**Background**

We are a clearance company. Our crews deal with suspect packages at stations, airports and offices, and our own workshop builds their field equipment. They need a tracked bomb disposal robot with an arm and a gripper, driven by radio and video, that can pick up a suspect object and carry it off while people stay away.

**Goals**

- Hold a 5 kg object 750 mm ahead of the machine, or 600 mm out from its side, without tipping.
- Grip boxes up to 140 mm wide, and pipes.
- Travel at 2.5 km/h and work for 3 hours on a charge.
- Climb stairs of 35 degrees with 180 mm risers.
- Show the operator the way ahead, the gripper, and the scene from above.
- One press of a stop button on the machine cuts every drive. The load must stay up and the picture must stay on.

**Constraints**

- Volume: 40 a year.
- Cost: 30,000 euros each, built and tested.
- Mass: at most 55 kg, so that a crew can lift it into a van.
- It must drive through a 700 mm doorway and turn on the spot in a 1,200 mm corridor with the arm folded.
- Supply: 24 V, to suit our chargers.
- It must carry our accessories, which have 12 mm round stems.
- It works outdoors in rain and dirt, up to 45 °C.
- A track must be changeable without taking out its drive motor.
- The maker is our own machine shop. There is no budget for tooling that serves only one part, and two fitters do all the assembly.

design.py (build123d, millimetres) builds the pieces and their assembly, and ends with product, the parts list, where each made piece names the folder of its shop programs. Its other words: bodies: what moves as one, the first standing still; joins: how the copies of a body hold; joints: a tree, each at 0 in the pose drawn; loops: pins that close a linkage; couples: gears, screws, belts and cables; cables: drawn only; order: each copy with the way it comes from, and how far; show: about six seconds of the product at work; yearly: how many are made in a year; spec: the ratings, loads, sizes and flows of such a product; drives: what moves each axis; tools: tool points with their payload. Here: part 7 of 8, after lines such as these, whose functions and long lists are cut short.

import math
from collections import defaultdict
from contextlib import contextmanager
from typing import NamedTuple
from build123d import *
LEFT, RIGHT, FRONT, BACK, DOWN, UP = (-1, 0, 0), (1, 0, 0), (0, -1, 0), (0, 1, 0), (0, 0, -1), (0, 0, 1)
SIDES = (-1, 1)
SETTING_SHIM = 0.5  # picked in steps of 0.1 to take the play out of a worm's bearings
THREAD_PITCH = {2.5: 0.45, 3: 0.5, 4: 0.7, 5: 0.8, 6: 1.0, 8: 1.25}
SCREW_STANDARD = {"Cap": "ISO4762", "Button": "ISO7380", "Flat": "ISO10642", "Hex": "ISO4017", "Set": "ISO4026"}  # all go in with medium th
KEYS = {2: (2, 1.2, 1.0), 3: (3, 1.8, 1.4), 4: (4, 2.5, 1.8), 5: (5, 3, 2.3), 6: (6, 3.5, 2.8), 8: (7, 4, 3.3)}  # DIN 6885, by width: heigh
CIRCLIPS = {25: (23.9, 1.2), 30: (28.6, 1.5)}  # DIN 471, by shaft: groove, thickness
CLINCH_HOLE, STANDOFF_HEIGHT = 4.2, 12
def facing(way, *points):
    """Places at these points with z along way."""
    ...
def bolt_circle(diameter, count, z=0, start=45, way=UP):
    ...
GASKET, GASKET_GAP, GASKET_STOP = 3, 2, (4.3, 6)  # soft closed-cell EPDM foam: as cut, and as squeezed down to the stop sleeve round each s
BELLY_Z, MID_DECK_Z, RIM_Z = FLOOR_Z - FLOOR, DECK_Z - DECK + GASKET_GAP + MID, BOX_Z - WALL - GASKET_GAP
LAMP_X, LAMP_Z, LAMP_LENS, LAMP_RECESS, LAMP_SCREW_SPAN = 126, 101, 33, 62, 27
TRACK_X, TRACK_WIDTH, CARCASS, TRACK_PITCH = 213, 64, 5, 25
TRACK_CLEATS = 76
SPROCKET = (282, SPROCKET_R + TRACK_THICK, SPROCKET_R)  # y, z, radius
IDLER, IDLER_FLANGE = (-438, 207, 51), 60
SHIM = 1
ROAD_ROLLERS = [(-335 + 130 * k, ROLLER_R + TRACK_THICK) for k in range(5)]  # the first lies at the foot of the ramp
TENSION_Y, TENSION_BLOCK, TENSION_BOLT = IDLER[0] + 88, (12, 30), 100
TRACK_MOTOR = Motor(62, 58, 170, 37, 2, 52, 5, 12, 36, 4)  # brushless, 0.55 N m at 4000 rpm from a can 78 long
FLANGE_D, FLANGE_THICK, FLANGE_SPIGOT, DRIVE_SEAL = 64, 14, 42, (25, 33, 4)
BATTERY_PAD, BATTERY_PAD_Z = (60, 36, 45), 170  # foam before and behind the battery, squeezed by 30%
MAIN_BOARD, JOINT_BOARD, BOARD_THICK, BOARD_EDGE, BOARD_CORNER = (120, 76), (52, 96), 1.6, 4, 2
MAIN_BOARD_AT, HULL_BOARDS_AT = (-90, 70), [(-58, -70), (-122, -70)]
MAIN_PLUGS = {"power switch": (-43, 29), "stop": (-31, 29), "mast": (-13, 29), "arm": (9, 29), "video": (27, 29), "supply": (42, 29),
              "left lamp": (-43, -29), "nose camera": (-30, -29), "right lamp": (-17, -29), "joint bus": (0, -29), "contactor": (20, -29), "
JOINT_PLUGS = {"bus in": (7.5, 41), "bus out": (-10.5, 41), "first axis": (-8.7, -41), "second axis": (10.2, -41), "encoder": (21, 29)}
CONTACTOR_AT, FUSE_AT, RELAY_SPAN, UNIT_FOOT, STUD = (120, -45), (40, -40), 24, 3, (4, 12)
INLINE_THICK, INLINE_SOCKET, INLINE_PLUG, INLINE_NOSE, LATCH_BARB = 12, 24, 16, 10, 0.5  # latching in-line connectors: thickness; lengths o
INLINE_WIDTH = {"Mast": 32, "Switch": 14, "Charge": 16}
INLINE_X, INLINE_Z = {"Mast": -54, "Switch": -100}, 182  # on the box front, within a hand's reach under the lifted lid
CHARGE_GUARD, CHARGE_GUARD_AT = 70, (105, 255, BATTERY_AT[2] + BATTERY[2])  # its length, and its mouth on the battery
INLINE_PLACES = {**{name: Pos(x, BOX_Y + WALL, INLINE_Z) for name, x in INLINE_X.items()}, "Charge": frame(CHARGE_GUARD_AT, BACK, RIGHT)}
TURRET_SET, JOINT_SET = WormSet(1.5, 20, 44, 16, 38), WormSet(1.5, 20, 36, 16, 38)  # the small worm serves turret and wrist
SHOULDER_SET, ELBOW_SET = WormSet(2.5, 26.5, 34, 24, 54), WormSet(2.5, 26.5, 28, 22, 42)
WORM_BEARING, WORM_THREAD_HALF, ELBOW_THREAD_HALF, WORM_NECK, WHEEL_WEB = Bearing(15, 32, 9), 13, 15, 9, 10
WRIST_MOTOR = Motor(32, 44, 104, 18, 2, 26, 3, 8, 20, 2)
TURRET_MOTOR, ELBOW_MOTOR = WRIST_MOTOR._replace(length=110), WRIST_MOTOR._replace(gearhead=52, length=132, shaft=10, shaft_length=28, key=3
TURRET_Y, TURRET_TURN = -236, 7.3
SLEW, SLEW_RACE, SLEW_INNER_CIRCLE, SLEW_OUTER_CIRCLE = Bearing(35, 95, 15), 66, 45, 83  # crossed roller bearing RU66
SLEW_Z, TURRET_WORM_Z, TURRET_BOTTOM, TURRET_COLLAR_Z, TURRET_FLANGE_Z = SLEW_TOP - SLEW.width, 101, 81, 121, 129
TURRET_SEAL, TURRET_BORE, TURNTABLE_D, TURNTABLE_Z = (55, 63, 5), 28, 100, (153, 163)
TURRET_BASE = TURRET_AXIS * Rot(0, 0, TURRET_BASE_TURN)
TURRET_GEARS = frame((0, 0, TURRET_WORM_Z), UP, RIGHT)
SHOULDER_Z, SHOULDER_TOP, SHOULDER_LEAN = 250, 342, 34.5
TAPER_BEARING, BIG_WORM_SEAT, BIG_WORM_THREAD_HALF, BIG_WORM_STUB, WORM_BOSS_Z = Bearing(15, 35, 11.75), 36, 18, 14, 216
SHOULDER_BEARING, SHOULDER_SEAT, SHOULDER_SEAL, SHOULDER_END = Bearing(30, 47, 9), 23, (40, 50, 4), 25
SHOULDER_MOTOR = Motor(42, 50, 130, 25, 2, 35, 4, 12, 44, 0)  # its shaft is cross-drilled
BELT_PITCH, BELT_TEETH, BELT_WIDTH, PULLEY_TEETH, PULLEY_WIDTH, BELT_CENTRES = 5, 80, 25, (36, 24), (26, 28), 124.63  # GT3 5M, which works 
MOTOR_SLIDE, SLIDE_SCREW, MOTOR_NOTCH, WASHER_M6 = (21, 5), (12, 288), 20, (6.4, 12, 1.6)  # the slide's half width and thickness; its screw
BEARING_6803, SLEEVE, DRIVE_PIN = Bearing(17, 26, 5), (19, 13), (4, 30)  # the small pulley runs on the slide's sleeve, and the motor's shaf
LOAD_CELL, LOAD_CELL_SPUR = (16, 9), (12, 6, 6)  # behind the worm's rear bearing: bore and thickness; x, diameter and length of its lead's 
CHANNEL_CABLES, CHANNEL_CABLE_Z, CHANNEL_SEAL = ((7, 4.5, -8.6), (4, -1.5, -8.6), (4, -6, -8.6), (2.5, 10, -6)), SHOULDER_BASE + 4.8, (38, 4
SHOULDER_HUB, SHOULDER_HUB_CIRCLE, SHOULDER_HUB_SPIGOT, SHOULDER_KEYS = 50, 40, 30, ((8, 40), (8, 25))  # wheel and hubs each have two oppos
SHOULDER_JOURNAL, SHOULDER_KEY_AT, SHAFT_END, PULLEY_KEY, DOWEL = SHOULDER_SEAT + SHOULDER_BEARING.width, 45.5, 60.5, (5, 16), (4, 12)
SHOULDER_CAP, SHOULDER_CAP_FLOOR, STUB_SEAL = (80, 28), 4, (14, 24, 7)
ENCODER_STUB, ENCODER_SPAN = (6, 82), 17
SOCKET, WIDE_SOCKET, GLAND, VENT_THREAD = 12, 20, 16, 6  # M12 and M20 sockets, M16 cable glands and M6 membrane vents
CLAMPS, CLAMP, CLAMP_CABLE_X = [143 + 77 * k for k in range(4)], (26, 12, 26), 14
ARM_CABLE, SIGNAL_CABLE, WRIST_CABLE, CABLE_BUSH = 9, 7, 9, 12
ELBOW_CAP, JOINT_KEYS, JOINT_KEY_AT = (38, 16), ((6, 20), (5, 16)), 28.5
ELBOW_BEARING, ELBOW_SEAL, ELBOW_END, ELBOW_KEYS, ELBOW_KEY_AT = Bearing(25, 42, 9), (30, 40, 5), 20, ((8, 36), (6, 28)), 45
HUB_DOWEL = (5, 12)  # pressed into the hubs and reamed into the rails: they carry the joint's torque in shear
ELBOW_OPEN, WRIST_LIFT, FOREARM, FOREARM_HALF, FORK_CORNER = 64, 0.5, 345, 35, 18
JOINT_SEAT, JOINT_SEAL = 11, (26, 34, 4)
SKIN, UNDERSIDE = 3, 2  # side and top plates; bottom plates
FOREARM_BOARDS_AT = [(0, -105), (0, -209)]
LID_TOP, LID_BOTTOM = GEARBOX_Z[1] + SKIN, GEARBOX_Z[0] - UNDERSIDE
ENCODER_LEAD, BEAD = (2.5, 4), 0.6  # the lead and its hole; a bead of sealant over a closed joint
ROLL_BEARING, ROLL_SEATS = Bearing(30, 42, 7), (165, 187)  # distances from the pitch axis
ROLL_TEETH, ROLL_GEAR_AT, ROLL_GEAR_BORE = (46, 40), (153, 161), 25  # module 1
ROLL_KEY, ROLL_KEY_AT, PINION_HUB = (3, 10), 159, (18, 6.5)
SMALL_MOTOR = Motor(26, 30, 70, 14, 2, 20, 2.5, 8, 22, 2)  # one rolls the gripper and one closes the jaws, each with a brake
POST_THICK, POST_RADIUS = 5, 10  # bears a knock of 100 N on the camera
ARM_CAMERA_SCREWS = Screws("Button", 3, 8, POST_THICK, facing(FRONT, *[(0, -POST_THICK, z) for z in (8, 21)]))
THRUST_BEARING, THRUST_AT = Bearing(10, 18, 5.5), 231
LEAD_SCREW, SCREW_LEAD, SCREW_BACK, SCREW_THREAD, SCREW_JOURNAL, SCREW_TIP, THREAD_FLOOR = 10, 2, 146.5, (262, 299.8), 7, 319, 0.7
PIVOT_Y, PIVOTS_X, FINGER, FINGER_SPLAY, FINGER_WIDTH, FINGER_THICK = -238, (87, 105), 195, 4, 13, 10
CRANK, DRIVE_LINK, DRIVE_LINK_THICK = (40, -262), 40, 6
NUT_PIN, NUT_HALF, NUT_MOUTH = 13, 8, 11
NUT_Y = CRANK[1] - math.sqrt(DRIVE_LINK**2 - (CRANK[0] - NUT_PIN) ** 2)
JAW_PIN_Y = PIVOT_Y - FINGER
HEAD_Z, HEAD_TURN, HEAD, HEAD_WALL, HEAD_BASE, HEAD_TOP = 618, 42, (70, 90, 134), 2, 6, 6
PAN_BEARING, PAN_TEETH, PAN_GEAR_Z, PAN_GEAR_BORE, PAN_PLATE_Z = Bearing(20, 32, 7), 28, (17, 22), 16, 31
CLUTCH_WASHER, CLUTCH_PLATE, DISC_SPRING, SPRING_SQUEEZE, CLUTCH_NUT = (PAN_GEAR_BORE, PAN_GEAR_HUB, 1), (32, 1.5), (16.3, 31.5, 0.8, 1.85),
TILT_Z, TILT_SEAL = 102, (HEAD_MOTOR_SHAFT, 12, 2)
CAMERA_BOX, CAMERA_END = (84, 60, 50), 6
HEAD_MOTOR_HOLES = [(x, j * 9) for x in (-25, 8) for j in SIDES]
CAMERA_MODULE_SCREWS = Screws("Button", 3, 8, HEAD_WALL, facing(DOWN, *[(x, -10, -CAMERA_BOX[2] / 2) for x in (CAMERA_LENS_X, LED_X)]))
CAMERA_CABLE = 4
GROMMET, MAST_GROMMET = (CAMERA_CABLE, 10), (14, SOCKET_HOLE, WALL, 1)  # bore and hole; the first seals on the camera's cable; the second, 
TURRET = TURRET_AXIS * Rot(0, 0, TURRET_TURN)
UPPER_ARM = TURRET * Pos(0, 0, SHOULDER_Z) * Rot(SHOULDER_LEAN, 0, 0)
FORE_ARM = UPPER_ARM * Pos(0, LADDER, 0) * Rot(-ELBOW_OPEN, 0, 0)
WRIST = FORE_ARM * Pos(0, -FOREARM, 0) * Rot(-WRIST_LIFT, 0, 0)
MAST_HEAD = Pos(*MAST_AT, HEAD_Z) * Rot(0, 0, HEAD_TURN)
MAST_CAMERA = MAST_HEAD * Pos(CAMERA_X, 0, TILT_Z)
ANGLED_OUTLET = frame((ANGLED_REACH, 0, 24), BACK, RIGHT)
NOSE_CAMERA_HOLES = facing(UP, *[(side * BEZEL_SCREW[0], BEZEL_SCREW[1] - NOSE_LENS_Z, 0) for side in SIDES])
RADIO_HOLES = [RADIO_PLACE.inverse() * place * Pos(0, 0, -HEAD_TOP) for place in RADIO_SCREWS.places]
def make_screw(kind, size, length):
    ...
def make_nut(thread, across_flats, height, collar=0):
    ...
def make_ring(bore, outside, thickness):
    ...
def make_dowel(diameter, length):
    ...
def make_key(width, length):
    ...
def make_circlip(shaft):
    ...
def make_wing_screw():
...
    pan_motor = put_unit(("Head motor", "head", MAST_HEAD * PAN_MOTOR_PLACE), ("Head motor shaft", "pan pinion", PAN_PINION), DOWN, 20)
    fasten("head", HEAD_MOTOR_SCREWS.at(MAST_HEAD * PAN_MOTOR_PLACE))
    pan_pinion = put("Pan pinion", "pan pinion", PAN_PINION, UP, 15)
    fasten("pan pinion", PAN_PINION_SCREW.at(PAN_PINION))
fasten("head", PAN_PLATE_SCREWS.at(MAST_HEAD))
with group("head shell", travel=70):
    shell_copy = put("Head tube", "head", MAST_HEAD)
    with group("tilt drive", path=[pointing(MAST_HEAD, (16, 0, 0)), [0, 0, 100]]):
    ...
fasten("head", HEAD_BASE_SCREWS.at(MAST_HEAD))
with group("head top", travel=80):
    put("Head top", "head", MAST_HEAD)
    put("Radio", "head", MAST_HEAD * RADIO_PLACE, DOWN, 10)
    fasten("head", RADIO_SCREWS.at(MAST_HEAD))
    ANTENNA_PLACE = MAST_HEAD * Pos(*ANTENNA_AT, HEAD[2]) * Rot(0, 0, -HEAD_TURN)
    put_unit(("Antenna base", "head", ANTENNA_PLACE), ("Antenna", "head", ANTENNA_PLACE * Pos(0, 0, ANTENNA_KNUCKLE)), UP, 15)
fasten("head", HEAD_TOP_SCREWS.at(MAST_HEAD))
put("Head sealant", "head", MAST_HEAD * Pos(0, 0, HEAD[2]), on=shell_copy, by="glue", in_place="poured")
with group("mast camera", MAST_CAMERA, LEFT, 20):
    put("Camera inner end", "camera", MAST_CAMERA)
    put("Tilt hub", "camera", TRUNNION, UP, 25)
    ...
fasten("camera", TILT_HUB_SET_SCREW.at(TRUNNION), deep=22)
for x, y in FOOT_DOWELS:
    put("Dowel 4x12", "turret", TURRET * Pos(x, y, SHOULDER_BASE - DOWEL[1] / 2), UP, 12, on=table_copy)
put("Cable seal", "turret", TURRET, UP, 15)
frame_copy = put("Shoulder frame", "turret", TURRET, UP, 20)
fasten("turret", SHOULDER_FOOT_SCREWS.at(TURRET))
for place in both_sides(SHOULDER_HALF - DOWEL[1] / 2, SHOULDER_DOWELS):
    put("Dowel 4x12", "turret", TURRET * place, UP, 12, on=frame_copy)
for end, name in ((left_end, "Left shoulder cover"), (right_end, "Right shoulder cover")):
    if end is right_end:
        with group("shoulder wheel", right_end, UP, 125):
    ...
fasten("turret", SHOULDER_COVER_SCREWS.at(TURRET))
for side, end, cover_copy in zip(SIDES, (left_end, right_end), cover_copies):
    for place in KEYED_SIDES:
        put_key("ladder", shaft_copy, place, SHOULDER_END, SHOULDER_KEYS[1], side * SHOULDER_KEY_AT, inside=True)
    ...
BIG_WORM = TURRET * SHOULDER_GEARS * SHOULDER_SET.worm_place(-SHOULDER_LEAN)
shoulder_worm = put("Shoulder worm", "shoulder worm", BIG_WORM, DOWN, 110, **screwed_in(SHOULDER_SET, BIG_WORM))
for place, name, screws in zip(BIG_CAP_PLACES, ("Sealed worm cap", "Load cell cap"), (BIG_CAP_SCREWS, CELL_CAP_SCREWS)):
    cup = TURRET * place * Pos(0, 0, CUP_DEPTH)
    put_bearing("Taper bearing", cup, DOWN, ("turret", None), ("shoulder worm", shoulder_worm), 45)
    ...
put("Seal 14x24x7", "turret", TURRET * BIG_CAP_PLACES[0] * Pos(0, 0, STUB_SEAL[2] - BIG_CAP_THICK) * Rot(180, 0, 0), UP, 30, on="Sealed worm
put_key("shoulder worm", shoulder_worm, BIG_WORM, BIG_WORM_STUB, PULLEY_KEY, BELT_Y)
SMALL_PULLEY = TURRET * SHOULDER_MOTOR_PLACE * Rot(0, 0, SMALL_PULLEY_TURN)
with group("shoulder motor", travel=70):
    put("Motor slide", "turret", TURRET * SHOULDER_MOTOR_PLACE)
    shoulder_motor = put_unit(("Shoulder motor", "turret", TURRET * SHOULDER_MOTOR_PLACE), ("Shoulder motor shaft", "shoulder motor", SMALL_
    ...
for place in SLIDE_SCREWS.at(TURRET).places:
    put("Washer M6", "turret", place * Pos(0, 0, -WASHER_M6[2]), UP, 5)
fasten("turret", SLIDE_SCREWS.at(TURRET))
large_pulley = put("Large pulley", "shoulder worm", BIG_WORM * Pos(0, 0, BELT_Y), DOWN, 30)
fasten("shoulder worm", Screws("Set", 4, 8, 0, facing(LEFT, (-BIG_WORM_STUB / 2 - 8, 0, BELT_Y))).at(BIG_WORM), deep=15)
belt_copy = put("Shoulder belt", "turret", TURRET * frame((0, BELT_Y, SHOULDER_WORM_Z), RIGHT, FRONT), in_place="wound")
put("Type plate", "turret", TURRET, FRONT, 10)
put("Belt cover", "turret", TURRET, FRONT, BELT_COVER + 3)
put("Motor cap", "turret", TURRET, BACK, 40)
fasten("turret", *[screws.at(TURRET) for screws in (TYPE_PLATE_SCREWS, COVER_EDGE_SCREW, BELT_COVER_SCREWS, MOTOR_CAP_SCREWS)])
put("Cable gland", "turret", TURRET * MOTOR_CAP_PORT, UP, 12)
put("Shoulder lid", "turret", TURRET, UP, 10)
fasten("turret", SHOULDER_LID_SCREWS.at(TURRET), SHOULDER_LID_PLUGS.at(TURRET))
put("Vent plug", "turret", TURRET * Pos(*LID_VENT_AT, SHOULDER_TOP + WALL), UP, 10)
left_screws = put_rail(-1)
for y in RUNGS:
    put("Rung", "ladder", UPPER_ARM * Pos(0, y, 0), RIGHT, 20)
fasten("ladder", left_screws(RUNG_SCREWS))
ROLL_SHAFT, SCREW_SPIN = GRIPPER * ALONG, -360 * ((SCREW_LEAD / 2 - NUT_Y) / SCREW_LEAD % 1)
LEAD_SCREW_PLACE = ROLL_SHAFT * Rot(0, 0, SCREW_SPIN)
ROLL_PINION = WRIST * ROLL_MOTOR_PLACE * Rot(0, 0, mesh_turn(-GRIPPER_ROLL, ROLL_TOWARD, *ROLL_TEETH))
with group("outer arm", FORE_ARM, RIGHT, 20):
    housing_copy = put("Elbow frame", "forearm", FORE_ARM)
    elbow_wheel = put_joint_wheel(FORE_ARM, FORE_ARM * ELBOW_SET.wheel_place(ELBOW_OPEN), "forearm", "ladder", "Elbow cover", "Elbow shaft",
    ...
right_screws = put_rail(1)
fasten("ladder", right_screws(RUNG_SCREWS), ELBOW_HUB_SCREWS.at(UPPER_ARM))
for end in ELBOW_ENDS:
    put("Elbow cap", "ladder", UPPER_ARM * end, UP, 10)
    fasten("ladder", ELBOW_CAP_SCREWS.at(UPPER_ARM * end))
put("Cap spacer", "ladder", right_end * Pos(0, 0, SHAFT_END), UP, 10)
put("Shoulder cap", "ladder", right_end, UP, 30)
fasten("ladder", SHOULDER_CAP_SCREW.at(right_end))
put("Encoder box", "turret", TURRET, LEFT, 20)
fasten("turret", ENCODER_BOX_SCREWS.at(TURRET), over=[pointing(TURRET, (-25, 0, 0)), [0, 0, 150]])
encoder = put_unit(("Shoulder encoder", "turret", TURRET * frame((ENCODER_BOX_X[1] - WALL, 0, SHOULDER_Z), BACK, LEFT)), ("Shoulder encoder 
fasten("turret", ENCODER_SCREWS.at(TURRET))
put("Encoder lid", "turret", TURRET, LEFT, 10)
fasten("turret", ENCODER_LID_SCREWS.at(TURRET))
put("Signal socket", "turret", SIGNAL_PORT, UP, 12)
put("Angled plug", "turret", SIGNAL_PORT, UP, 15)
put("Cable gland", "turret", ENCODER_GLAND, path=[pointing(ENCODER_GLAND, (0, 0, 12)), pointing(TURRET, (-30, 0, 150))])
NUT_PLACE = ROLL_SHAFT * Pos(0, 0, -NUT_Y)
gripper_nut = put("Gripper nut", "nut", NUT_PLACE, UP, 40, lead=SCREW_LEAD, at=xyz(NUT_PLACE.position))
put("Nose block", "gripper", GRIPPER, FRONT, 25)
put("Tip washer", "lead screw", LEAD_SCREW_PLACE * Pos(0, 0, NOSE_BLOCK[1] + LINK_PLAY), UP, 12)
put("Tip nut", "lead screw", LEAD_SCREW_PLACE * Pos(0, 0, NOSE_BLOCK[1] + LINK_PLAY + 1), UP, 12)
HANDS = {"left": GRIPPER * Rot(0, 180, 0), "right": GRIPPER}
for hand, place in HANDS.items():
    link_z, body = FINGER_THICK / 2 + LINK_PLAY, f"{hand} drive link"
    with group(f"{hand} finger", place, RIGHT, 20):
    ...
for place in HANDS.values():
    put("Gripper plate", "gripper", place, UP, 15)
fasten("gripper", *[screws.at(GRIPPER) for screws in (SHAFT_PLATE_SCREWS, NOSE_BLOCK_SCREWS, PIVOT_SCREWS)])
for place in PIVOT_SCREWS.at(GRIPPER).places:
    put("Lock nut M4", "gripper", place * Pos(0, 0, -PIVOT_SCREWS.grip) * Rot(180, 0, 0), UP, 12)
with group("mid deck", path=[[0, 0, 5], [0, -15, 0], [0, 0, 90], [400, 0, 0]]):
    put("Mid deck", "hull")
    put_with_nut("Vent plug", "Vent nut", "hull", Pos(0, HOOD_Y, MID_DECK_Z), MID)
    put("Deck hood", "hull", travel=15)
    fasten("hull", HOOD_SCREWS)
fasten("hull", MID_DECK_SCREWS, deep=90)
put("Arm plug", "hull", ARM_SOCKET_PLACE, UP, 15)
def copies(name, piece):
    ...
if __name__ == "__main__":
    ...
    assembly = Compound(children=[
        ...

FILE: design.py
        *copies("Nose camera", make_nose_camera()),  # Nose camera
        *copies("Battery pad", make_battery_pad()),  # Battery pad
        *copies("Battery", make_battery()),  # Battery
        *copies("Charge guard", make_inline_socket(INLINE_WIDTH["Charge"], CHARGE_GUARD)),  # Charge guard
        *copies("Mast lead socket", make_inline_socket(INLINE_WIDTH["Mast"], INLINE_SOCKET)),  # Mast lead socket
        *copies("Switch lead socket", make_inline_socket(INLINE_WIDTH["Switch"], INLINE_SOCKET)),  # Switch lead socket
        *copies("Charge lead plug", make_inline_plug(INLINE_WIDTH["Charge"])),  # Charge lead plug
        *copies("Mast lead plug", make_inline_plug(INLINE_WIDTH["Mast"])),  # Mast lead plug
        *copies("Switch lead plug", make_inline_plug(INLINE_WIDTH["Switch"])),  # Switch lead plug
        *copies("Track driver", make_track_driver()),  # Track driver
        *copies("Contactor", make_contactor()),  # Contactor
        *copies("Fuse holder", make_fuse_holder()),  # Fuse holder
        *copies("Lock nut M4", make_nut(4, 7, 5, 1.8)),  # Lock nut M4
        *copies("Bearing 7002 outer ring", make_outer_ring(WORM_BEARING)),  # Bearing 7002 outer ring
        *copies("Bearing 7002 inner ring", make_inner_ring(WORM_BEARING)),  # Bearing 7002 inner ring
        *copies("Shim 22x32x0.5", make_ring(22, 32, SETTING_SHIM)),  # Shim 22x32x0.5
        *copies("Turret motor", make_gear_motor(TURRET_MOTOR)),  # Turret motor
        *copies("Turret motor shaft", make_motor_shaft(TURRET_MOTOR)),  # Turret motor shaft
        *copies("Slewing bearing outer ring", make_slew_outer_ring()),  # Slewing bearing outer ring
        *copies("Slewing bearing inner ring", make_slew_inner_ring()),  # Slewing bearing inner ring
        *copies("Turret grommet", make_grommet(TURRET_BORE, SLEW.bore)),  # Turret grommet
        *copies("Seal 55x63x5", make_shaft_seal(*TURRET_SEAL)),  # Seal 55x63x5
        *copies("Hull sealant", make_hull_sealant()),  # Hull sealant
        *copies("Box sealant", make_box_sealant()),  # Box sealant
        *copies("Gasket stop", make_ring(*GASKET_STOP, GASKET_GAP)),  # Gasket stop
        *copies("Vent nut", make_nut(VENT_THREAD, 10, 3)),  # Vent nut
        *copies("Arm socket", make_arm_socket()),  # Arm socket
        *copies("Arm plug", make_arm_plug()),  # Arm plug
        *copies("Stop button", make_panel_switch(29, 10, 22)),  # Stop button
        *copies("Stop button nut", make_nut(22, 26, 4)),  # Stop button nut
        *copies("Power switch", make_panel_switch(22, 3, 16)),  # Power switch
        *copies("Power switch nut", make_nut(16, 19, 3)),  # Power switch nut
        *copies("Charge socket", make_charge_socket()),  # Charge socket
        *copies("Socket cap", make_socket_cap()),  # Socket cap
        *copies("Bearing 6804 outer ring", make_outer_ring(PAN_BEARING)),  # Bearing 6804 outer ring
        *copies("Bearing 6804 inner ring", make_inner_ring(PAN_BEARING)),  # Bearing 6804 inner ring
        *copies("Hexagon standoff", make_hexagon_standoff()),  # Hexagon standoff
        *copies("Clutch washer", make_ring(*CLUTCH_WASHER)),  # Clutch washer
        *copies("Disc spring", make_disc_spring()),  # Disc spring
        *copies("Clutch nut", make_nut(PAN_GEAR_BORE, *CLUTCH_NUT)),  # Clutch nut
        *copies("Head motor", make_head_motor()),  # Head motor
        *copies("Head motor shaft", make_head_motor_shaft()),  # Head motor shaft
        *copies("Seal 6x12x2", make_shaft_seal(*TILT_SEAL)),  # Seal 6x12x2
        *copies("Cable grommet", make_grommet(*GROMMET)),  # Cable grommet
        *copies("Mast grommet", make_grommet(*MAST_GROMMET)),  # Mast grommet
        *copies("Radio", make_radio()),  # Radio
        *copies("Antenna base", make_antenna_base()),  # Antenna base
        *copies("Antenna", make_antenna()),  # Antenna
        *copies("Mast camera", make_mast_camera()),  # Mast camera
        *copies("Head sealant", make_plug_sealant(*HEAD[:2])),  # Head sealant
        *copies("Camera sealant", make_plug_sealant(*CAMERA_BOX[1:])),  # Camera sealant
        *copies("Forearm sealant", make_forearm_sealant()),  # Forearm sealant
        *copies("Wrist sealant", make_wrist_sealant()),  # Wrist sealant
        *copies("Lead sealant", make_ring(*ENCODER_LEAD, SKIN)),  # Lead sealant
        *copies("Dowel 4x12", make_dowel(4, 12)),  # Dowel 4x12
        *copies("Dowel 5x12", make_dowel(*HUB_DOWEL)),  # Dowel 5x12
        *copies("Taper bearing outer ring", make_taper_cup()),  # Taper bearing outer ring
        *copies("Taper bearing inner ring", make_taper_cone()),  # Taper bearing inner ring
        *copies("Shim 25x35x0.5", make_ring(25, 35, SETTING_SHIM)),  # Shim 25x35x0.5
        *copies("Load cell", make_load_cell()),  # Load cell
        *copies("Seal 14x24x7", make_shaft_seal(*STUB_SEAL)),  # Seal 14x24x7
        *copies("Key 8x40", make_key(8, 40)),  # Key 8x40
        *copies("Key 8x25", make_key(8, 25)),  # Key 8x25
        *copies("Key 8x36", make_key(8, 36)),  # Key 8x36
        *copies("Key 6x28", make_key(6, 28)),  # Key 6x28
        *copies("Shoulder motor", make_gear_motor(SHOULDER_MOTOR)),  # Shoulder motor
        *copies("Shoulder motor shaft", make_motor_shaft(SHOULDER_MOTOR)),  # Shoulder motor shaft
        *copies("Washer M6", make_ring(*WASHER_M6)),  # Washer M6
        *copies("Large pulley", make_large_pulley()),  # Large pulley
        *copies("Small pulley", make_small_pulley()),  # Small pulley
        *copies("Bearing 6803 outer ring", make_outer_ring(BEARING_6803)),  # Bearing 6803 outer ring
        *copies("Bearing 6803 inner ring", make_inner_ring(BEARING_6803)),  # Bearing 6803 inner ring
        *copies("Dowel 4x30", make_dowel(*DRIVE_PIN)),  # Dowel 4x30
        *copies("Shoulder belt", make_belt()),  # Shoulder belt
        *copies("Shim 25x35x1", make_ring(25, 35, SHIM)),  # Shim 25x35x1
        *copies("Shim 30x38x1", make_ring(30, 38, SHIM)),  # Shim 30x38x1
        *copies("Bearing 6906 outer ring", make_outer_ring(SHOULDER_BEARING)),  # Bearing 6906 outer ring
        *copies("Bearing 6906 inner ring", make_inner_ring(SHOULDER_BEARING)),  # Bearing 6906 inner ring
        *copies("Key 6x20", make_key(6, 20)),  # Key 6x20
        *copies("Seal 40x50x4", make_shaft_seal(*SHOULDER_SEAL)),  # Seal 40x50x4
        *copies("Cable gland", make_gland()),  # Cable gland
        *copies("Cable seal", make_cable_seal()),  # Cable seal
        *copies("P-clip", make_p_clip()),  # P-clip
        *copies("Clip nut", make_nut(3, 5.5, 4, 1.6)),  # Clip nut
        *copies("Bearing 6905 outer ring", make_outer_ring(ELBOW_BEARING)),  # Bearing 6905 outer ring
        *copies("Bearing 6905 inner ring", make_inner_ring(ELBOW_BEARING)),  # Bearing 6905 inner ring
        *copies("Seal 30x40x5", make_shaft_seal(*ELBOW_SEAL)),  # Seal 30x40x5
        *copies("Elbow motor", make_gear_motor(ELBOW_MOTOR)),  # Elbow motor
        *copies("Elbow motor shaft", make_motor_shaft(ELBOW_MOTOR)),  # Elbow motor shaft
        *copies("Key 5x16", make_key(5, 16)),  # Key 5x16
        *copies("Shim 20x28x1", make_ring(20, 28, SHIM)),  # Shim 20x28x1
        *copies("Seal 26x34x4", make_shaft_seal(*JOINT_SEAL)),  # Seal 26x34x4
        *copies("Wrist motor", make_gear_motor(WRIST_MOTOR)),  # Wrist motor
        *copies("Wrist motor shaft", make_motor_shaft(WRIST_MOTOR)),  # Wrist motor shaft
        *copies("Bearing 6806 outer ring", make_outer_ring(ROLL_BEARING)),  # Bearing 6806 outer ring
        *copies("Bearing 6806 inner ring", make_inner_ring(ROLL_BEARING)),  # Bearing 6806 inner ring
        *copies("Key 3x10", make_key(3, 10)),  # Key 3x10
        *copies("Circlip 25", make_circlip(25)),  # Circlip 25
        *copies("Thrust bearing housing washer", make_thrust_washer(THRUST_BEARING.bore + 0.2)),  # Thrust bearing housing washer
        *copies("Thrust bearing shaft washer", make_thrust_washer(THRUST_BEARING.bore)),  # Thrust bearing shaft washer
        *copies("Grip motor", make_gear_motor(SMALL_MOTOR)),  # Grip motor
        *copies("Grip motor shaft", make_motor_shaft(SMALL_MOTOR)),  # Grip motor shaft
        *copies("Roll motor", make_gear_motor(SMALL_MOTOR)),  # Roll motor
        *copies("Roll motor shaft", make_motor_shaft(SMALL_MOTOR)),  # Roll motor shaft
        *copies("Vent plug", make_vent_plug()),  # Vent plug
        *copies("Wrist socket", make_signal_socket(WIDE_SOCKET)),  # Wrist socket
        *copies("Wrist socket nut", make_nut(WIDE_SOCKET, 23, 3)),  # Wrist socket nut
        *copies("Wrist plug", make_signal_plug(WIDE_SOCKET, angled=True)),  # Wrist plug
        *copies("Signal socket", make_signal_socket(SOCKET)),  # Signal socket
        *copies("Socket nut", make_nut(SOCKET, 15, 3)),  # Socket nut
        *copies("Arm camera", make_arm_camera()),  # Arm camera
        *copies("Arm camera face", make_arm_camera_face()),  # Arm camera face
        *copies("Angled plug", make_signal_plug(SOCKET, angled=True)),  # Angled plug
        *copies("Straight plug", make_signal_plug(SOCKET, angled=False)),  # Straight plug
        *copies("Power socket", make_signal_socket(SOCKET)),  # Power socket
        *copies("Power plug", make_signal_plug(SOCKET, angled=True)),  # Power plug
        *copies("Wing screw", make_wing_screw()),  # Wing screw
        *copies("Elbow encoder", make_elbow_encoder()),  # Elbow encoder
        *copies("Elbow encoder rotor", make_ring(ELBOW_SEAL[0] + 0.05, 38, 11)),  # Elbow encoder rotor
        *copies("Cable bush", make_cable_bush()),  # Cable bush
        *copies("Shoulder encoder", make_shoulder_encoder()),  # Shoulder encoder
        *copies("Shoulder encoder rotor", make_ring(ENCODER_STUB[0] + 0.05, 10, 10)),  # Shoulder encoder rotor
        *copies("Tip washer", make_ring(5.3, 10, 1)),  # Tip washer
        *copies("Tip nut", make_nut(5, 8, 6.2, 1.5)),  # Tip nut
        *copies("Dowel 5x18", make_dowel(5, 18)),  # Dowel 5x18
        *copies("Dowel 5x22", make_dowel(5, 22)),  # Dowel 5x22
        *copies("Button screw M3x5", make_screw("Button", 3, 5)),  # Button screw M3x5
        *copies("Button screw M3x6", make_screw("Button", 3, 6)),  # Button screw M3x6
        *copies("Button screw M3x8", make_screw("Button", 3, 8)),  # Button screw M3x8
        *copies("Button screw M3x10", make_screw("Button", 3, 10)),  # Button screw M3x10
        *copies("Button screw M3x12", make_screw("Button", 3, 12)),  # Button screw M3x12
        *copies("Button screw M3x16", make_screw("Button", 3, 16)),  # Button screw M3x16
        *copies("Button screw M4x8", make_screw("Button", 4, 8)),  # Button screw M4x8
        *copies("Button screw M4x10", make_screw("Button", 4, 10)),  # Button screw M4x10
        *copies("Button screw M4x12", make_screw("Button", 4, 12)),  # Button screw M4x12
        *copies("Button screw M4x16", make_screw("Button", 4, 16)),  # Button screw M4x16
        *copies("Button screw M4x25", make_screw("Button", 4, 25)),  # Button screw M4x25
        *copies("Button screw M4x35", make_screw("Button", 4, 35)),  # Button screw M4x35
        *copies("Button screw M5x8", make_screw("Button", 5, 8)),  # Button screw M5x8
        *copies("Button screw M5x12", make_screw("Button", 5, 12)),  # Button screw M5x12
        *copies("Button screw M5x16", make_screw("Button", 5, 16)),  # Button screw M5x16
        *copies("Cap screw M2.5x10", make_screw("Cap", 2.5, 10)),  # Cap screw M2.5x10
        *copies("Cap screw M3x5", make_screw("Cap", 3, 5)),  # Cap screw M3x5
        *copies("Cap screw M3x8", make_screw("Cap", 3, 8)),  # Cap screw M3x8
        *copies("Cap screw M3x16", make_screw("Cap", 3, 16)),  # Cap screw M3x16
        *copies("Cap screw M3x35", make_screw("Cap", 3, 35)),  # Cap screw M3x35
        *copies("Cap screw M4x16", make_screw("Cap", 4, 16)),  # Cap screw M4x16
        *copies("Cap screw M4x40", make_screw("Cap", 4, 40)),  # Cap screw M4x40
        *copies("Cap screw M4x45", make_screw("Cap", 4, 45)),  # Cap screw M4x45
        *copies("Cap screw M5x25", make_screw("Cap", 5, 25)),  # Cap screw M5x25
        *copies("Cap screw M5x35", make_screw("Cap", 5, 35)),  # Cap screw M5x35
        *copies("Cap screw M6x16", make_screw("Cap", 6, 16)),  # Cap screw M6x16
        *copies("Cap screw M6x20", make_screw("Cap", 6, 20)),  # Cap screw M6x20
        *copies("Flat screw M3x6", make_screw("Flat", 3, 6)),  # Flat screw M3x6
        *copies("Flat screw M3x8", make_screw("Flat", 3, 8)),  # Flat screw M3x8
        *copies("Flat screw M3x10", make_screw("Flat", 3, 10)),  # Flat screw M3x10
        *copies("Flat screw M4x10", make_screw("Flat", 4, 10)),  # Flat screw M4x10
        *copies("Flat screw M4x12", make_screw("Flat", 4, 12)),  # Flat screw M4x12
        *copies("Flat screw M4x16", make_screw("Flat", 4, 16)),  # Flat screw M4x16
        *copies("Flat screw M5x16", make_screw("Flat", 5, 16)),  # Flat screw M5x16
        *copies("Flat screw M5x45", make_screw("Flat", 5, 45)),  # Flat screw M5x45
        *copies("Set screw M3x4", make_screw("Set", 3, 4)),  # Set screw M3x4
        *copies("Set screw M3x5", make_screw("Set", 3, 5)),  # Set screw M3x5
        *copies("Set screw M4x8", make_screw("Set", 4, 8)),  # Set screw M4x8
        *copies("Set screw M5x6", make_screw("Set", 5, 6)),  # Set screw M5x6
    ])


# ======================================================================== product
ALUMINIUM, STRONG_ALUMINIUM, SHEET_ALUMINIUM = "aluminium 6061-T6", "aluminium 7075-T6", "aluminium 5052-H32"
BLACK, GREY, BRIGHT = "#2f3032 anodised", "#4d5158 anodised", "anodised aluminium"
MADE = {
    (ALUMINIUM, BLACK): [
        "Side plate", "Outer plate", "Cross bar", "Deck beam", "Floor beam", "Floor bar", "Front bar", "Mid bar", "Lid bar", "Corner bar", "Floor", "Nose plate", "Left lamp panel", "Right lamp panel",
        "Nose bezel", "Box front", "Front deck", "Mid deck", "Box lid", "Tension block", "Bearing flange", "Hub cap", "Sprocket drum", "Sprocket disc", "Worm end cap", "Motor flange",
        "Gear frame", "Gear cover", "Elbow frame", "Elbow cover", "Turret housing", "Turret cover", "Wheel carrier", "Turntable", "Shoulder frame", "Right shoulder cover",
        "Left shoulder cover", "Shoulder lid", "Shoulder cap", "Cap spacer", "Encoder box", "Encoder lid", "Rail", "Rung", "Cable clamp", "Elbow cap",
        "Tray bar", "Forearm bulkhead", "Forearm rib", "Tool clamp", "Roll spacer", "Grip motor plate", "Roll motor plate", "Post foot", "Mast foot", "Mast tube",
        "Head tube", "Head base", "Head top", "Pan plate", "Tilt plate", "Tilt housing", "Camera tube", "Camera outer end", "Camera inner end"],
    (ALUMINIUM, GREY): ["Left forearm side", "Right forearm side", "Forearm lid", "Forearm tray", "Right wrist side", "Left wrist side", "Wrist lid", "Socket box",
                        "Wrist underside", "Roll block", "Roll plate", "Nose block", "Jaw pad"],
    (ALUMINIUM, BRIGHT): ["Idler", "Type plate"],
    (STRONG_ALUMINIUM, BLACK): ["Axle", "Idler axle", "Load cell cap", "Sealed worm cap", "Joint hub", "Elbow hub", "Pan spindle", "Tilt hub"],
    (STRONG_ALUMINIUM, GREY): ["Gripper plate", "Finger", "Parallel link", "Drive link", "Jaw"],
    (STRONG_ALUMINIUM, BRIGHT): ["Shoulder hub", "Roll shaft"],
    (SHEET_ALUMINIUM, BLACK): ["Battery strap", "Rear wall"],
    ("structural steel S355", "#2f3032 paint"): ["Camera post"],
    ("structural steel S355", "blackened steel"): ["Motor slide"],
    ("stainless steel 303", "stainless steel"): ["Handle ferrule", "Lead screw"],
    ("stainless steel 304", "stainless steel"): ["Clutch plate"],
    ("stainless steel 304", "polished stainless steel"): ["Handle"],
    ("alloy steel 42CrMo4", "blackened steel"): ["Drive shaft", "Small worm", "Elbow worm", "Shoulder worm", "Shoulder shaft", "Elbow shaft", "Wrist shaft", "Roll gear", "Roll pinion", "Pan gear", "Pan pinion", "Pivot bush"],
    ("phosphor bronze", "bronze"): ["Gripper nut"],
    ("acetal (POM)", "black plastic"): ["Roller", "Deck hood", "Belt cover", "Motor cap", "Roll cover"],
    ("acetal (POM)", "white plastic"): ["Ramp runner"],
    ("acetal (POM)", "#6f9fdc plastic"): ["Cable guide"],
    ("acrylic", "clear"): ["Nose window", "Camera window"],
    ("rubber NBR", "black rubber"): ["Jaw cushion"],
    ("foam", "black rubber"): ["Deck gasket", "Lid gasket"],
    ("FR4", "green"): ["Main board", "Joint board"],
}


def threads(male, size, places, start, end, pitch=None):
    """Threads along z of these places."""
    return [{"male": male, "d": size, "pitch": pitch or THREAD_PITCH[size], "from": xyz((place * Pos(0, 0, start)).position), "to": xyz((place * Pos(0, 0, end)).position)} for place in places]


def bought(name, material, finish, grams, *thread_lists, **more):
    listed = [thread for thread_list in thread_lists for thread in thread_list]
    return {"bought": name, "material": material, "finish": finish, "grams": grams, **({"threads": listed} if listed else {}), **more}


def bearing_rings(name, sold_as, outer_grams=None, inner_grams=None):
    if not outer_grams:
        return {f"{name} {ring} ring": {"bought": sold_as} for ring in ("outer", "inner")}
    return {f"{name} {ring} ring": bought(sold_as, "bearing steel", "ground steel", grams) for ring, grams in (("outer", outer_grams), ("inner", inner_grams))}

def gear_motor(name, motor, sold_as, grams, shaft_grams):
    return {name: bought(sold_as, "steel", "black paint", grams, threads(False, motor.thread, bolt_circle(motor.bolt_circle, 4), 0, -10)), f"{name} shaft": bought(sold_as, "steel", "steel", shaft_grams)}


ORIGIN = [Location()]
SLEWING_BEARING = "bolted crossed roller bearing 35 x 95 x 15, static 22.3 kN"
HEAD_MOTOR = "worm gear motor 24 V 10 rpm, 1 N m, 46 x 32, shaft 6 mm, with absolute encoder"
ARM_CAMERA_UNIT, ANTENNA_UNIT = "sealed colour camera 12 V 3 W with a ring of 12 white LEDs", "whip antenna 2.4 GHz with knuckle and bulkhead base"
THRUST_UNIT = "thrust ball bearing F10-18M, 10 x 18 x 5.5"
SHOULDER_ENCODER, ELBOW_ENCODER = "absolute magnetic encoder 5 V 14 bit, bore 6", "absolute hollow-shaft encoder 5 V 14 bit, bore 30"
BOUGHT = {
    **{name: {"bought": f"{SCREW_STANDARD[name.split()[0]]} {name.split()[2]}", "finish": "stainless steel"} for name in PLACES if " screw M" in name},
    **{name: {"bought": f"ISO2338 {name.split()[1]}"} for name in PLACES if name.startswith("Dowel")},
    **{f"Key {width}x{length}": bought(f"parallel key DIN6885 A {width} x {KEYS[width][0]} x {length}, steel C45", "steel C45", "bright steel", round(width * KEYS[width][0] * length * 0.0074, 1))
       for width, length in {*SHOULDER_KEYS, *ELBOW_KEYS, *JOINT_KEYS, PULLEY_KEY, ROLL_KEY}},
    **{"Seal {}x{}x{}".format(*seal): bought("rotary shaft seal {} x {} x {}, NBR".format(*seal), "rubber", "black rubber", grams)
       for seal, grams in ((DRIVE_SEAL, 2), (JOINT_SEAL, 2), (ELBOW_SEAL, 4), (SHOULDER_SEAL, 5), (STUB_SEAL, 4), (TURRET_SEAL, 7), (TILT_SEAL, 0.4))},
    **{f"Circlip {shaft}": bought(f"external retaining ring for a {shaft} mm shaft, {thick} thick", "spring steel", "blackened spring steel", 3) for shaft, (groove, thick) in CIRCLIPS.items()},
    **{"Shim {}x{}x{}".format(*size): bought("shim ring {} x {} x {}, steel, DIN 988".format(*size), "steel", "steel", round((size[1] ** 2 - size[0] ** 2) * size[2] * 0.0062, 1))
       for size in ((12, 18, SHIM), (20, 28, SHIM), (25, 35, SHIM), (26, 37, SHIM), (30, 38, SHIM), (22, 32, SETTING_SHIM), (25, 35, SETTING_SHIM))},
    **{name: bought(f"throated worm wheel, module {gears.module}, {gears.teeth} teeth, single start, right hand, bored to order", "aluminium bronze CuAl10Fe5Ni5", "bronze", grams)
       for name, gears, grams in (("Turret wheel", TURRET_SET, 300), ("Shoulder wheel", SHOULDER_SET, 860), ("Elbow wheel", ELBOW_SET, 570), ("Joint wheel", JOINT_SET, 235))},
    "Clinch stud": {"bought": "STUD M{}x{}".format(*STUD)},
    "Clinch standoff": {"bought": f"STANDOFF M3x{STANDOFF_HEIGHT}"},
    "Hexagon standoff": bought("male-female hexagon pillar M3 x 25 + 6, brass", "brass", "brass", 5.5, threads(True, 3, ORIGIN, 0, -6), threads(False, 3, ORIGIN, 25, 18)),
    "Tension bolt": {"bought": f"ISO4017 M8x{TENSION_BOLT}"},
    "Tension lock nut": {"bought": "ISO4032 M8"},
    "Lock nut M4": {"bought": "ISO10511 M4"},
    "Clip nut": {"bought": "ISO10511 M3"},
    "P-clip": bought("stainless cable clip for a 7 mm cable", "stainless steel", "stainless steel", 3),
    "Tip nut": {"bought": "ISO7040 M5"},
    "Tip washer": {"bought": "ISO7089 M5"},
    "Washer M6": {"bought": "ISO7089 M6"},
    "Vent plug": bought("pressure vent plug M6 with membrane, stainless steel", "stainless steel", "stainless steel", 4, threads(True, VENT_THREAD, ORIGIN, 0, -7)),
    "Vent nut": {"bought": f"ISO4035 M{VENT_THREAD}"},
    "Gasket stop": bought("spacer sleeve {} x {} x {}, stainless steel".format(*GASKET_STOP, GASKET_GAP), "stainless steel", "stainless steel", 0.2),
    "Wing screw": bought("wing screw M6 x 16, DIN 316, blackened steel", "steel", "blackened steel", 14, threads(True, 6, ORIGIN, 0, -16)),
    **bearing_rings("Bearing 6801", "BEARING 6801"),
    **bearing_rings("Bearing 6803", "BEARING 6803"),
    **bearing_rings("Bearing 6804", "BEARING 6804"),
    **bearing_rings("Bearing 6904", "ball bearing 6904-2RS, 20 x 37 x 9", 24, 13),
    **bearing_rings("Bearing 6905", "ball bearing 6905-2RS, 25 x 42 x 9", 27, 15),
    **bearing_rings("Bearing 6906", "ball bearing 6906-2RS, 30 x 47 x 9", 30, 18),
    **bearing_rings("Bearing 6806", "ball bearing 6806-2RS, 30 x 42 x 7", 16, 10),
    **bearing_rings("Bearing 3806", "double row ball bearing 3806-2RS, 30 x 42 x 10", 21, 14),
    **bearing_rings("Bearing 7002", "angular contact ball bearing 7002-2RS, 15 x 32 x 9", 20, 10),
    **bearing_rings("Taper bearing", "taper roller bearing 30202, 15 x 35 x 11.75", 16, 34),
    "Slewing bearing outer ring": bought(SLEWING_BEARING, "bearing steel", "ground steel", 371),
    "Slewing bearing inner ring": bought(SLEWING_BEARING, "bearing steel", "ground steel", 249, threads(False, 4, bolt_circle(SLEW_INNER_CIRCLE, 8, 0, 0), SLEW.width, 0)),
    "Thrust bearing housing washer": bought(THRUST_UNIT, "bearing steel", "ground steel", 2.5),
    "Thrust bearing shaft washer": bought(THRUST_UNIT, "bearing steel", "ground steel", 2.5),
    **gear_motor("Track motor", TRACK_MOTOR, "brushless planetary gear motor 24 V 230 W, 40:1, 100 rpm, 20 N m, with brake, Hall sensors and encoder", 2170, 30),
    **gear_motor("Turret motor", TURRET_MOTOR, "planetary gear motor 24 V 40 W, 100 rpm, 3 N m, with brake and multi-turn absolute encoder", 430, 12),
    **gear_motor("Shoulder motor", SHOULDER_MOTOR, "planetary gear motor 24 V 120 W, 100 rpm, 9 N m, with brake, encoder and cross-drilled shaft", 1000, 46),
    **gear_motor("Elbow motor", ELBOW_MOTOR, "planetary gear motor 24 V 80 W, 72 rpm, 8 N m, with brake and encoder", 560, 23),
    **gear_motor("Wrist motor", WRIST_MOTOR, "planetary gear motor 24 V 30 W, 72 rpm, 3.2 N m, with brake and multi-turn absolute encoder", 410, 12),
    **gear_motor("Roll motor", SMALL_MOTOR, "planetary gear motor 24 V 10 W, 12 rpm, 4.5 N m, with brake and multi-turn absolute encoder", 190, 12),
    **gear_motor("Grip motor", SMALL_MOTOR, "planetary gear motor 24 V 15 W, 60 rpm, 1.5 N m, with brake and multi-turn absolute encoder", 190, 12),
    "Head motor": bought(HEAD_MOTOR, "zinc alloy", "zinc alloy", 150, threads(False, 3, facing(UP, *[(x, y, 0) for x, y in HEAD_MOTOR_HOLES]), 0, -5)),
    "Head motor shaft": bought(HEAD_MOTOR, "steel", "steel", 8),
    "Clutch washer": bought("thrust washer {} x {} x {}, oiled sintered bronze".format(*CLUTCH_WASHER), "sintered bronze", "bronze", 1.7),
    "Disc spring": bought("disc spring DIN 2093 C 31.5, 31.5 x 16.3 x 0.8, 1.85 high", "spring steel 51CrV4", "blackened spring steel", 3.6, flexible=True),
    "Clutch nut": bought("thin self-locking nut M16 x 1", "steel", "zinc steel", 7, threads(False, PAN_GEAR_BORE, ORIGIN, 0, CLUTCH_NUT[1], 1)),
    "Large pulley": bought("timing pulley GT3 5M, 36 teeth, 25 mm belt, no flanges, bore 14, keyway", "aluminium 7075", "aluminium", 152, threads(False, 4, facing(LEFT, (0, 0, 0)), BIG_WORM_STUB / 2, 25)),
    "Small pulley": bought("timing pulley GT3 5M, 24 teeth, 25 mm belt, flanged, bored and cross-drilled to order", "aluminium 7075", "aluminium", 45),
    "Shoulder belt": bought(f"timing belt GT3 5M, {BELT_WIDTH} wide, endless, {BELT_TEETH * BELT_PITCH} long, {BELT_TEETH} teeth", "rubber", "black rubber", 40, flexible=True),
    "Track": bought(f"endless corded rubber track, {TRACK_WIDTH} wide, {TRACK_CLEATS} cleats at {TRACK_PITCH} mm pitch, with drive lugs", "rubber", "#3a3a3c rubber", 1250, flexible=True),
    "Load cell": bought(f"ring load cell 10 kN, {TAPER_BEARING.outside} x {LOAD_CELL[0]} x {LOAD_CELL[1]}, with 5 V amplifier", "stainless steel", "stainless steel", 45),
    "Shoulder encoder": bought(SHOULDER_ENCODER, "aluminium", "black plastic", 14),
    "Shoulder encoder rotor": bought(SHOULDER_ENCODER, "steel", "steel", 4),
    "Elbow encoder": bought(ELBOW_ENCODER, "aluminium", BLACK, 40),
    "Elbow encoder rotor": bought(ELBOW_ENCODER, "aluminium", "aluminium", 12),
    "Battery": bought("lithium-ion pack 24 V 25 Ah, 60 A, with protection board and thermistor", "ABS", "dark blue plastic", 3800),
    "Charge guard": bought("self-adhesive sealed module with a 10 A fuse, a blocking diode and a latching socket, 32 V", "PA6", "black plastic", 25),
    "Mast lead socket": bought("latching in-line socket on an adhesive base, 20 poles, 5 A, keyed", "PA6", "black plastic", 8),
    "Switch lead socket": bought("latching in-line socket on an adhesive base, 4 poles, 5 A, keyed", "PA6", "black plastic", 3),
    **{f"{name} lead plug": bought(f"latching in-line plug, {rating}, keyed", "PA6", "black plastic", grams) for name, rating, grams in (("Mast", "20 poles, 5 A", 6), ("Switch", "4 poles, 5 A", 2), ("Charge", "2 poles, 13 A", 3))},
    "Battery pad": bought("self-adhesive EPDM foam block {} x {} x {}".format(*BATTERY_PAD), "foam", "black rubber", 12),
    "Track driver": bought("dual brushless motor driver 24 V, 2 x 25 A (50 A peak), CAN, Hall and encoder inputs, brake outputs", "aluminium", "aluminium", 280),
    "Contactor": bought("sealed contactor 60 A, coil 24 V 3 W", "PBT", "black plastic", 150),
    "Fuse holder": bought("fuse holder with MIDI fuse 40 A 32 V and a tap fused at 5 A", "PA6", "black plastic", 35),
    "Lamp": bought("sealed LED lamp 12 V 3 W, three white LEDs, with flange gasket", "aluminium", "white plastic", 85, threads(False, 3, facing(UP, *[(side * LAMP_SCREW_SPAN, 0, 0) for side in SIDES]), 0, -6)),
    "Nose camera": bought("wide-angle camera module 12 V 1.5 W", "aluminium", "dark grey plastic", 60, threads(False, 3, NOSE_CAMERA_HOLES, 0, -10)),
    "Arm camera": bought(ARM_CAMERA_UNIT, "aluminium", BLACK, 60, threads(False, 3, ARM_CAMERA_SCREWS.places, -POST_THICK, -POST_THICK - 4.5)),
    "Arm camera face": bought(ARM_CAMERA_UNIT, "glass", "light grey plastic", 3),
    "Mast camera": bought("zoom camera module 12 V 5 W with infrared LED array", "aluminium", "black plastic", 140, threads(False, 3, CAMERA_MODULE_SCREWS.places, -HEAD_WALL, -HEAD_WALL - 8)),
    "Radio": bought("video and data radio 12 V 6 W with video switch", "aluminium", "aluminium", 110, threads(False, 3, RADIO_HOLES, 0, -6)),
    "Antenna base": bought(ANTENNA_UNIT, "brass", "brass", 16, threads(True, 8, ORIGIN, 0, -HEAD_TOP)),
    "Antenna": bought(ANTENNA_UNIT, "TPE", "black plastic", 8),
    "Stop button": bought("stop button 22 mm, latching, one normally closed contact 24 V 3 A", "PA6", "#d0504a plastic", 30, threads(True, 22, ORIGIN, 0, -14, 1)),
    "Stop button nut": bought("panel nut M22 x 1", "brass", "nickel", 6, threads(False, 22, ORIGIN, 0, 4, 1)),
    "Power switch": bought("latching push switch 16 mm, 24 V 5 A", "PA6", "black plastic", 15, threads(True, 16, ORIGIN, 0, -14, 1)),
    "Power switch nut": bought("panel nut M16 x 1", "brass", "nickel", 3, threads(False, 16, ORIGIN, 0, 3, 1)),
    "Arm socket": bought("circular flange socket, 5 poles, 20 A, keyed", "aluminium", BLACK, 20, threads(True, 18, ORIGIN, 13, 5, 1)),
    "Arm plug": bought("circular cable plug, 5 poles, 20 A, keyed", "aluminium", BLACK, 32, threads(False, 18, ORIGIN, 5, 13, 1)),
    "Charge socket": bought("circular flange socket, 3 poles, 10 A, keyed", "aluminium", BLACK, 22, threads(True, 18, ORIGIN, 13, 5, 1)),
    "Socket cap": bought("dust cap for a circular socket", "aluminium", BLACK, 7, threads(False, 18, ORIGIN, 5, 13, 1)),
    "Signal socket": bought("M12 panel socket, 17 poles, keyed", "brass", "nickel", 12, threads(True, SOCKET, ORIGIN, 0, -8, 1), threads(True, SOCKET, ORIGIN, 12, 5, 1)),
    "Power socket": bought("M12 panel socket, 5 poles, 16 A, keyed", "brass", "nickel", 12, threads(True, SOCKET, ORIGIN, 0, -8, 1), threads(True, SOCKET, ORIGIN, 12, 5, 1)),
    "Power plug": bought("M12 cable plug, angled, 5 poles, 16 A, keyed", "zinc", "black plastic", 28, threads(False, SOCKET, ORIGIN, 5, 12, 1)),
    "Socket nut": bought("panel nut M12 x 1", "brass", "nickel", 2, threads(False, SOCKET, ORIGIN, 0, 3, 1)),
    "Wrist socket": bought("M20 panel socket, 27 poles, 3 A, keyed", "brass", "nickel", 24, threads(True, WIDE_SOCKET, ORIGIN, 0, -8, 1), threads(True, WIDE_SOCKET, ORIGIN, 12, 5, 1)),
    "Wrist socket nut": bought("panel nut M20 x 1", "brass", "nickel", 4, threads(False, WIDE_SOCKET, ORIGIN, 0, 3, 1)),
    "Wrist plug": bought("M20 cable plug, angled, 27 poles, 3 A, keyed", "zinc", "nickel", 50, threads(False, WIDE_SOCKET, ORIGIN, 5, 12, 1)),
    "Straight plug": bought("M12 cable plug, straight, 17 poles, keyed", "zinc", "nickel", 20, threads(False, SOCKET, ORIGIN, 5, 12, 1)),
    "Angled plug": bought("M12 cable plug, angled, 17 poles, keyed", "zinc", "nickel", 28, threads(False, SOCKET, ORIGIN, 5, 12, 1)),
    "Cable gland": {"bought": f"GLAND M{GLAND}", "finish": "black plastic"},
    "Cable seal": bought("slit cable entry insert for four cables, EPDM", "rubber", "black rubber", 2),
    **{name: bought("polyurethane seam sealant", "rubber", "black rubber", grams)
       for name, grams in (("Hull sealant", 3), ("Box sealant", 0.1), ("Head sealant", 0.1), ("Camera sealant", 0.1), ("Forearm sealant", 1.5), ("Wrist sealant", 1.2), ("Lead sealant", 0.1))},
    "Cable bush": bought(f"slit rubber cable grommet sleeve {CABLE_BUSH} x {ARM_CABLE} x {CLAMP[1]}", "rubber", "black rubber", 0.7),
    "Turret grommet": bought("rubber grommet for a 35 mm hole, bore 28, 2 mm panel", "rubber", "black rubber", 3),
    "Mast grommet": bought("rubber grommet for a 19 mm hole, bore 14, 3 mm panel", "rubber", "black rubber", 1.3),
    "Cable grommet": bought(f"rubber sealing grommet for a 10 mm hole, tight on a {CAMERA_CABLE} mm cable, 2 mm panel", "rubber", "black rubber", 0.6),
}


def joint(name, on, moves, place, axis, travel=None, kind="hinge"):
    return {"name": name, "type": kind, "on": on, "moves": moves, "at": xyz(place.position), "axis": pointing(place, axis), **({"range": travel} if travel else {})}


def pin(first, second, place):
    return {"between": [first, second], "at": xyz(place.position), "axis": pointing(place)}


GRIP_STROKE = 18.2  # the cushions meet at 17.8; the rest squeezes them and bends the fingers
JOINTS = [  # the ranges are each axis's own; the controller also keeps the arm off hull, mast and floor
    joint("turret", "hull", "turret", TURRET * Pos(0, 0, SLEW_Z), UP, [-100 - TURRET_TURN, 100 - TURRET_TURN]),
    joint("shoulder", "turret", "ladder", UPPER_ARM, RIGHT, [5 - SHOULDER_LEAN, 185 - SHOULDER_LEAN]),
    joint("elbow", "ladder", "forearm", FORE_ARM, LEFT, [30 - ELBOW_OPEN, 200 - ELBOW_OPEN]),
    joint("wrist pitch", "forearm", "wrist", WRIST, LEFT, [-90, 90]),
    joint("wrist roll", "wrist", "gripper", ROLL_SHAFT * Pos(0, 0, ROLL_SEATS[1]), UP),
    joint("grip", "gripper", "lead screw", LEAD_SCREW_PLACE * Pos(0, 0, THRUST_AT), UP, [0, 360 * GRIP_STROKE / SCREW_LEAD]),
    joint("pan", "hull", "head", MAST_HEAD, UP, [-170 - HEAD_TURN, 170 - HEAD_TURN]),
    joint("tilt", "head", "camera", MAST_CAMERA, LEFT, [-80, 80]),
    joint("turret worm", "hull", "turret worm", TURRET_BASE * TURRET_GEARS * TURRET_SET.worm_place(), UP),
    joint("shoulder worm", "turret", "shoulder worm", BIG_WORM, UP),
    joint("shoulder motor", "turret", "shoulder motor", SMALL_PULLEY, DOWN),
    joint("elbow worm", "forearm", "elbow worm", FORE_ARM * ELBOW_SET.worm_place(), UP),
    joint("wrist worm", "wrist", "wrist worm", WRIST * JOINT_SET.worm_place(), UP),
    joint("roll pinion", "wrist", "roll pinion", ROLL_PINION, UP),
    joint("gripper nut", "gripper", "nut", NUT_PLACE, DOWN, [0, GRIP_STROKE], "slide"),
    joint("pan pinion", "head", "pan pinion", PAN_PINION, DOWN),
]
COUPLES = [
    {"follows": "turret worm", "drive": "turret", "ratio": TURRET_SET.teeth, "between": [turret_worm, turret_wheel]},
    {"follows": "shoulder worm", "drive": "shoulder", "ratio": -SHOULDER_SET.teeth, "between": [shoulder_worm, shoulder_wheel]},
    {"follows": "shoulder motor", "drive": "shoulder worm", "between": [small_pulley, large_pulley], "belt": belt_copy},
    {"follows": "elbow worm", "drive": "elbow", "ratio": ELBOW_SET.teeth, "between": [elbow_worm, elbow_wheel]},
    {"follows": "wrist worm", "drive": "wrist pitch", "ratio": JOINT_SET.teeth, "between": [wrist_worm, wrist_wheel]},
    {"follows": "roll pinion", "drive": "wrist roll", "ratio": -ROLL_TEETH[0] / ROLL_TEETH[1], "between": [roll_pinion, roll_gear]},
    {"follows": "gripper nut", "drive": "grip", "ratio": SCREW_LEAD / 360, "between": [gripper_nut, lead_screw]},
    {"follows": "pan pinion", "drive": "pan", "ratio": 1, "between": [pan_pinion, pan_gear]},
]
LOOPS = []
for hand, place in HANDS.items():
    JOINTS += [joint(f"{hand} finger", "gripper", f"{hand} finger", place * Pos(PIVOTS_X[0], PIVOT_Y, 0), UP),
               joint(f"{hand} parallel link", "gripper", f"{hand} parallel link", place * Pos(PIVOTS_X[1], PIVOT_Y, 0), UP),
               joint(f"{hand} jaw", f"{hand} finger", f"{hand} jaw", place * Pos(PIVOTS_X[0] + FINGER_SPLAY, JAW_PIN_Y, 0), UP),
               joint(f"{hand} drive link", "nut", f"{hand} drive link", place * Pos(NUT_PIN, NUT_Y, 0), UP)]
    LOOPS += [pin(f"{hand} drive link", f"{hand} finger", place * Pos(*CRANK, 0)), pin(f"{hand} jaw", f"{hand} parallel link", place * Pos(PIVOTS_X[1] + FINGER_SPLAY, JAW_PIN_Y, 0))]
for hand, gear in RUNNING.items():
    JOINTS.append(joint(f"{hand} track", "hull", f"{hand} sprocket", Pos(gear["x"], *SPROCKET[:2]), RIGHT))
    wheels = [(f"{hand} {name} idler", copy, IDLER[:2]) for name, copy in zip(("inner", "outer"), gear["idlers"])]
    wheels += [(f"{hand} roller {k + 1}", copy, at) for k, (copy, at) in enumerate(zip(gear["rollers"], ROAD_ROLLERS))]
    for name, copy, at in wheels:
        JOINTS.append(joint(name, "hull", name, Pos(gear["x"], *at), RIGHT))
        COUPLES.append({"follows": name, "drive": f"{hand} track", "between": [copy, gear["sprocket"]], "belt": gear["track"]})

def cable(diameter, *legs, bend=None, finish="black rubber"):
    """Each leg is a body, a place and corners in its coordinates; the corners are rounded as widely as they allow, up to bend."""
    bodies, points = zip(*[(body, (place * Pos(*point)).position) for body, place, *corners in legs for point in corners])
    runs = [b - a for a, b in zip(points, points[1:])]
    turns = [0, *[math.tan(math.radians(a.get_angle(b)) / 2) for a, b in zip(runs, runs[1:])], 0]
    through = [(bodies[0], points[0], runs[0])]
    for k in range(1, len(runs)):
        radius = min(bend or 5 * diameter, *[runs[j].length / (turns[j] + turns[j + 1] + 1e-9) for j in (k - 1, k)])
        for way, run in ((-1, runs[k - 1]), (1, runs[k])):
            through.append((bodies[k], points[k] + run.normalized() * way * radius * turns[k], run))
    through.append((bodies[-1], points[-1], runs[-1]))
    spaced = [entry for entry, after in zip(through, through[1:]) if (after[1] - entry[1]).length > 1] + through[-1:]
    return {"d": diameter, "finish": finish, "through": [[body, xyz(point), xyz(run.normalized())] for body, point, run in spaced]}


def in_hull(*corners):
    return ("hull", Location(), *corners)


def plug(body, board, at, rise):
    """A lead that rises from a board's connector."""
    return (body, board * Pos(*at, STANDOFF_HEIGHT + BOARD_THICK), (0, 0, 0), (0, 0, rise))


def ending(leg):
    return (*leg[:2], *leg[:1:-1])


def main_plug(name, rise):
    return plug("hull", Pos(*MAIN_BOARD_AT, BELLY_Z), MAIN_PLUGS[name], rise)


def hull_plug(board, name, rise):
    return plug("hull", Pos(*HULL_BOARDS_AT[board], BELLY_Z), JOINT_PLUGS[name], rise)


def forearm_plug(board, name, rise):
    return plug("forearm", FORE_ARM * Pos(*FOREARM_BOARDS_AT[board], LID_BOTTOM), JOINT_PLUGS[name], rise)


def outlet(body, place, run):
    """A cable that leaves an angled plug."""
    return (body, place * ANGLED_OUTLET, (0, 0, 0), (0, 0, run))


def up_the_turret(lane, run):
    """Over a floor beam, through the turret's bore, and back under the shoulder's worm."""
    _, x, y = CHANNEL_CABLES[lane]
    return ("hull", TURRET, (2 * x - 18, 85, UNDER_TURRET), (x, y, UNDER_TURRET)), ("turret", TURRET, (x, y, CHANNEL_CABLE_Z), (x, run, CHANNEL_CABLE_Z))


def to_socket(name, x, z):
    """From below into an in-line socket on the box front."""
    return ("hull", INLINE_PLACES[name], (x, INLINE_THICK / 2, z - INLINE_Z), (x, INLINE_THICK / 2, -INLINE_SOCKET))


def from_plug(name, x, run):
    return ("hull", INLINE_PLACES[name], (x, INLINE_THICK / 2, INLINE_PLUG), (x, INLINE_THICK / 2, INLINE_PLUG + run))


def up_the_mast(lane, x, y, top):
    """From the mast's plug in a service loop over the battery, up the mast and through the pan spindle."""
    out, foot = 5 * lane, (MAST_HEAD * Pos(x, y, 0)).position
    loop = in_hull((INLINE_X["Mast"] + out, 208 - out, LOOP_Z), (15 + out, 208 - out, LOOP_Z), (15 + out, 300 + out, LOOP_Z), (foot.X + 8 * lane, 300 + out, LOOP_Z), (foot.X, foot.Y, LOOP_Z))
    return from_plug("Mast", out, LOOP_Z - INLINE_Z - INLINE_PLUG), loop, ("head", MAST_HEAD, (x, y, top))


def in_forearm(*corners):
    return ("forearm", FORE_ARM, *corners)
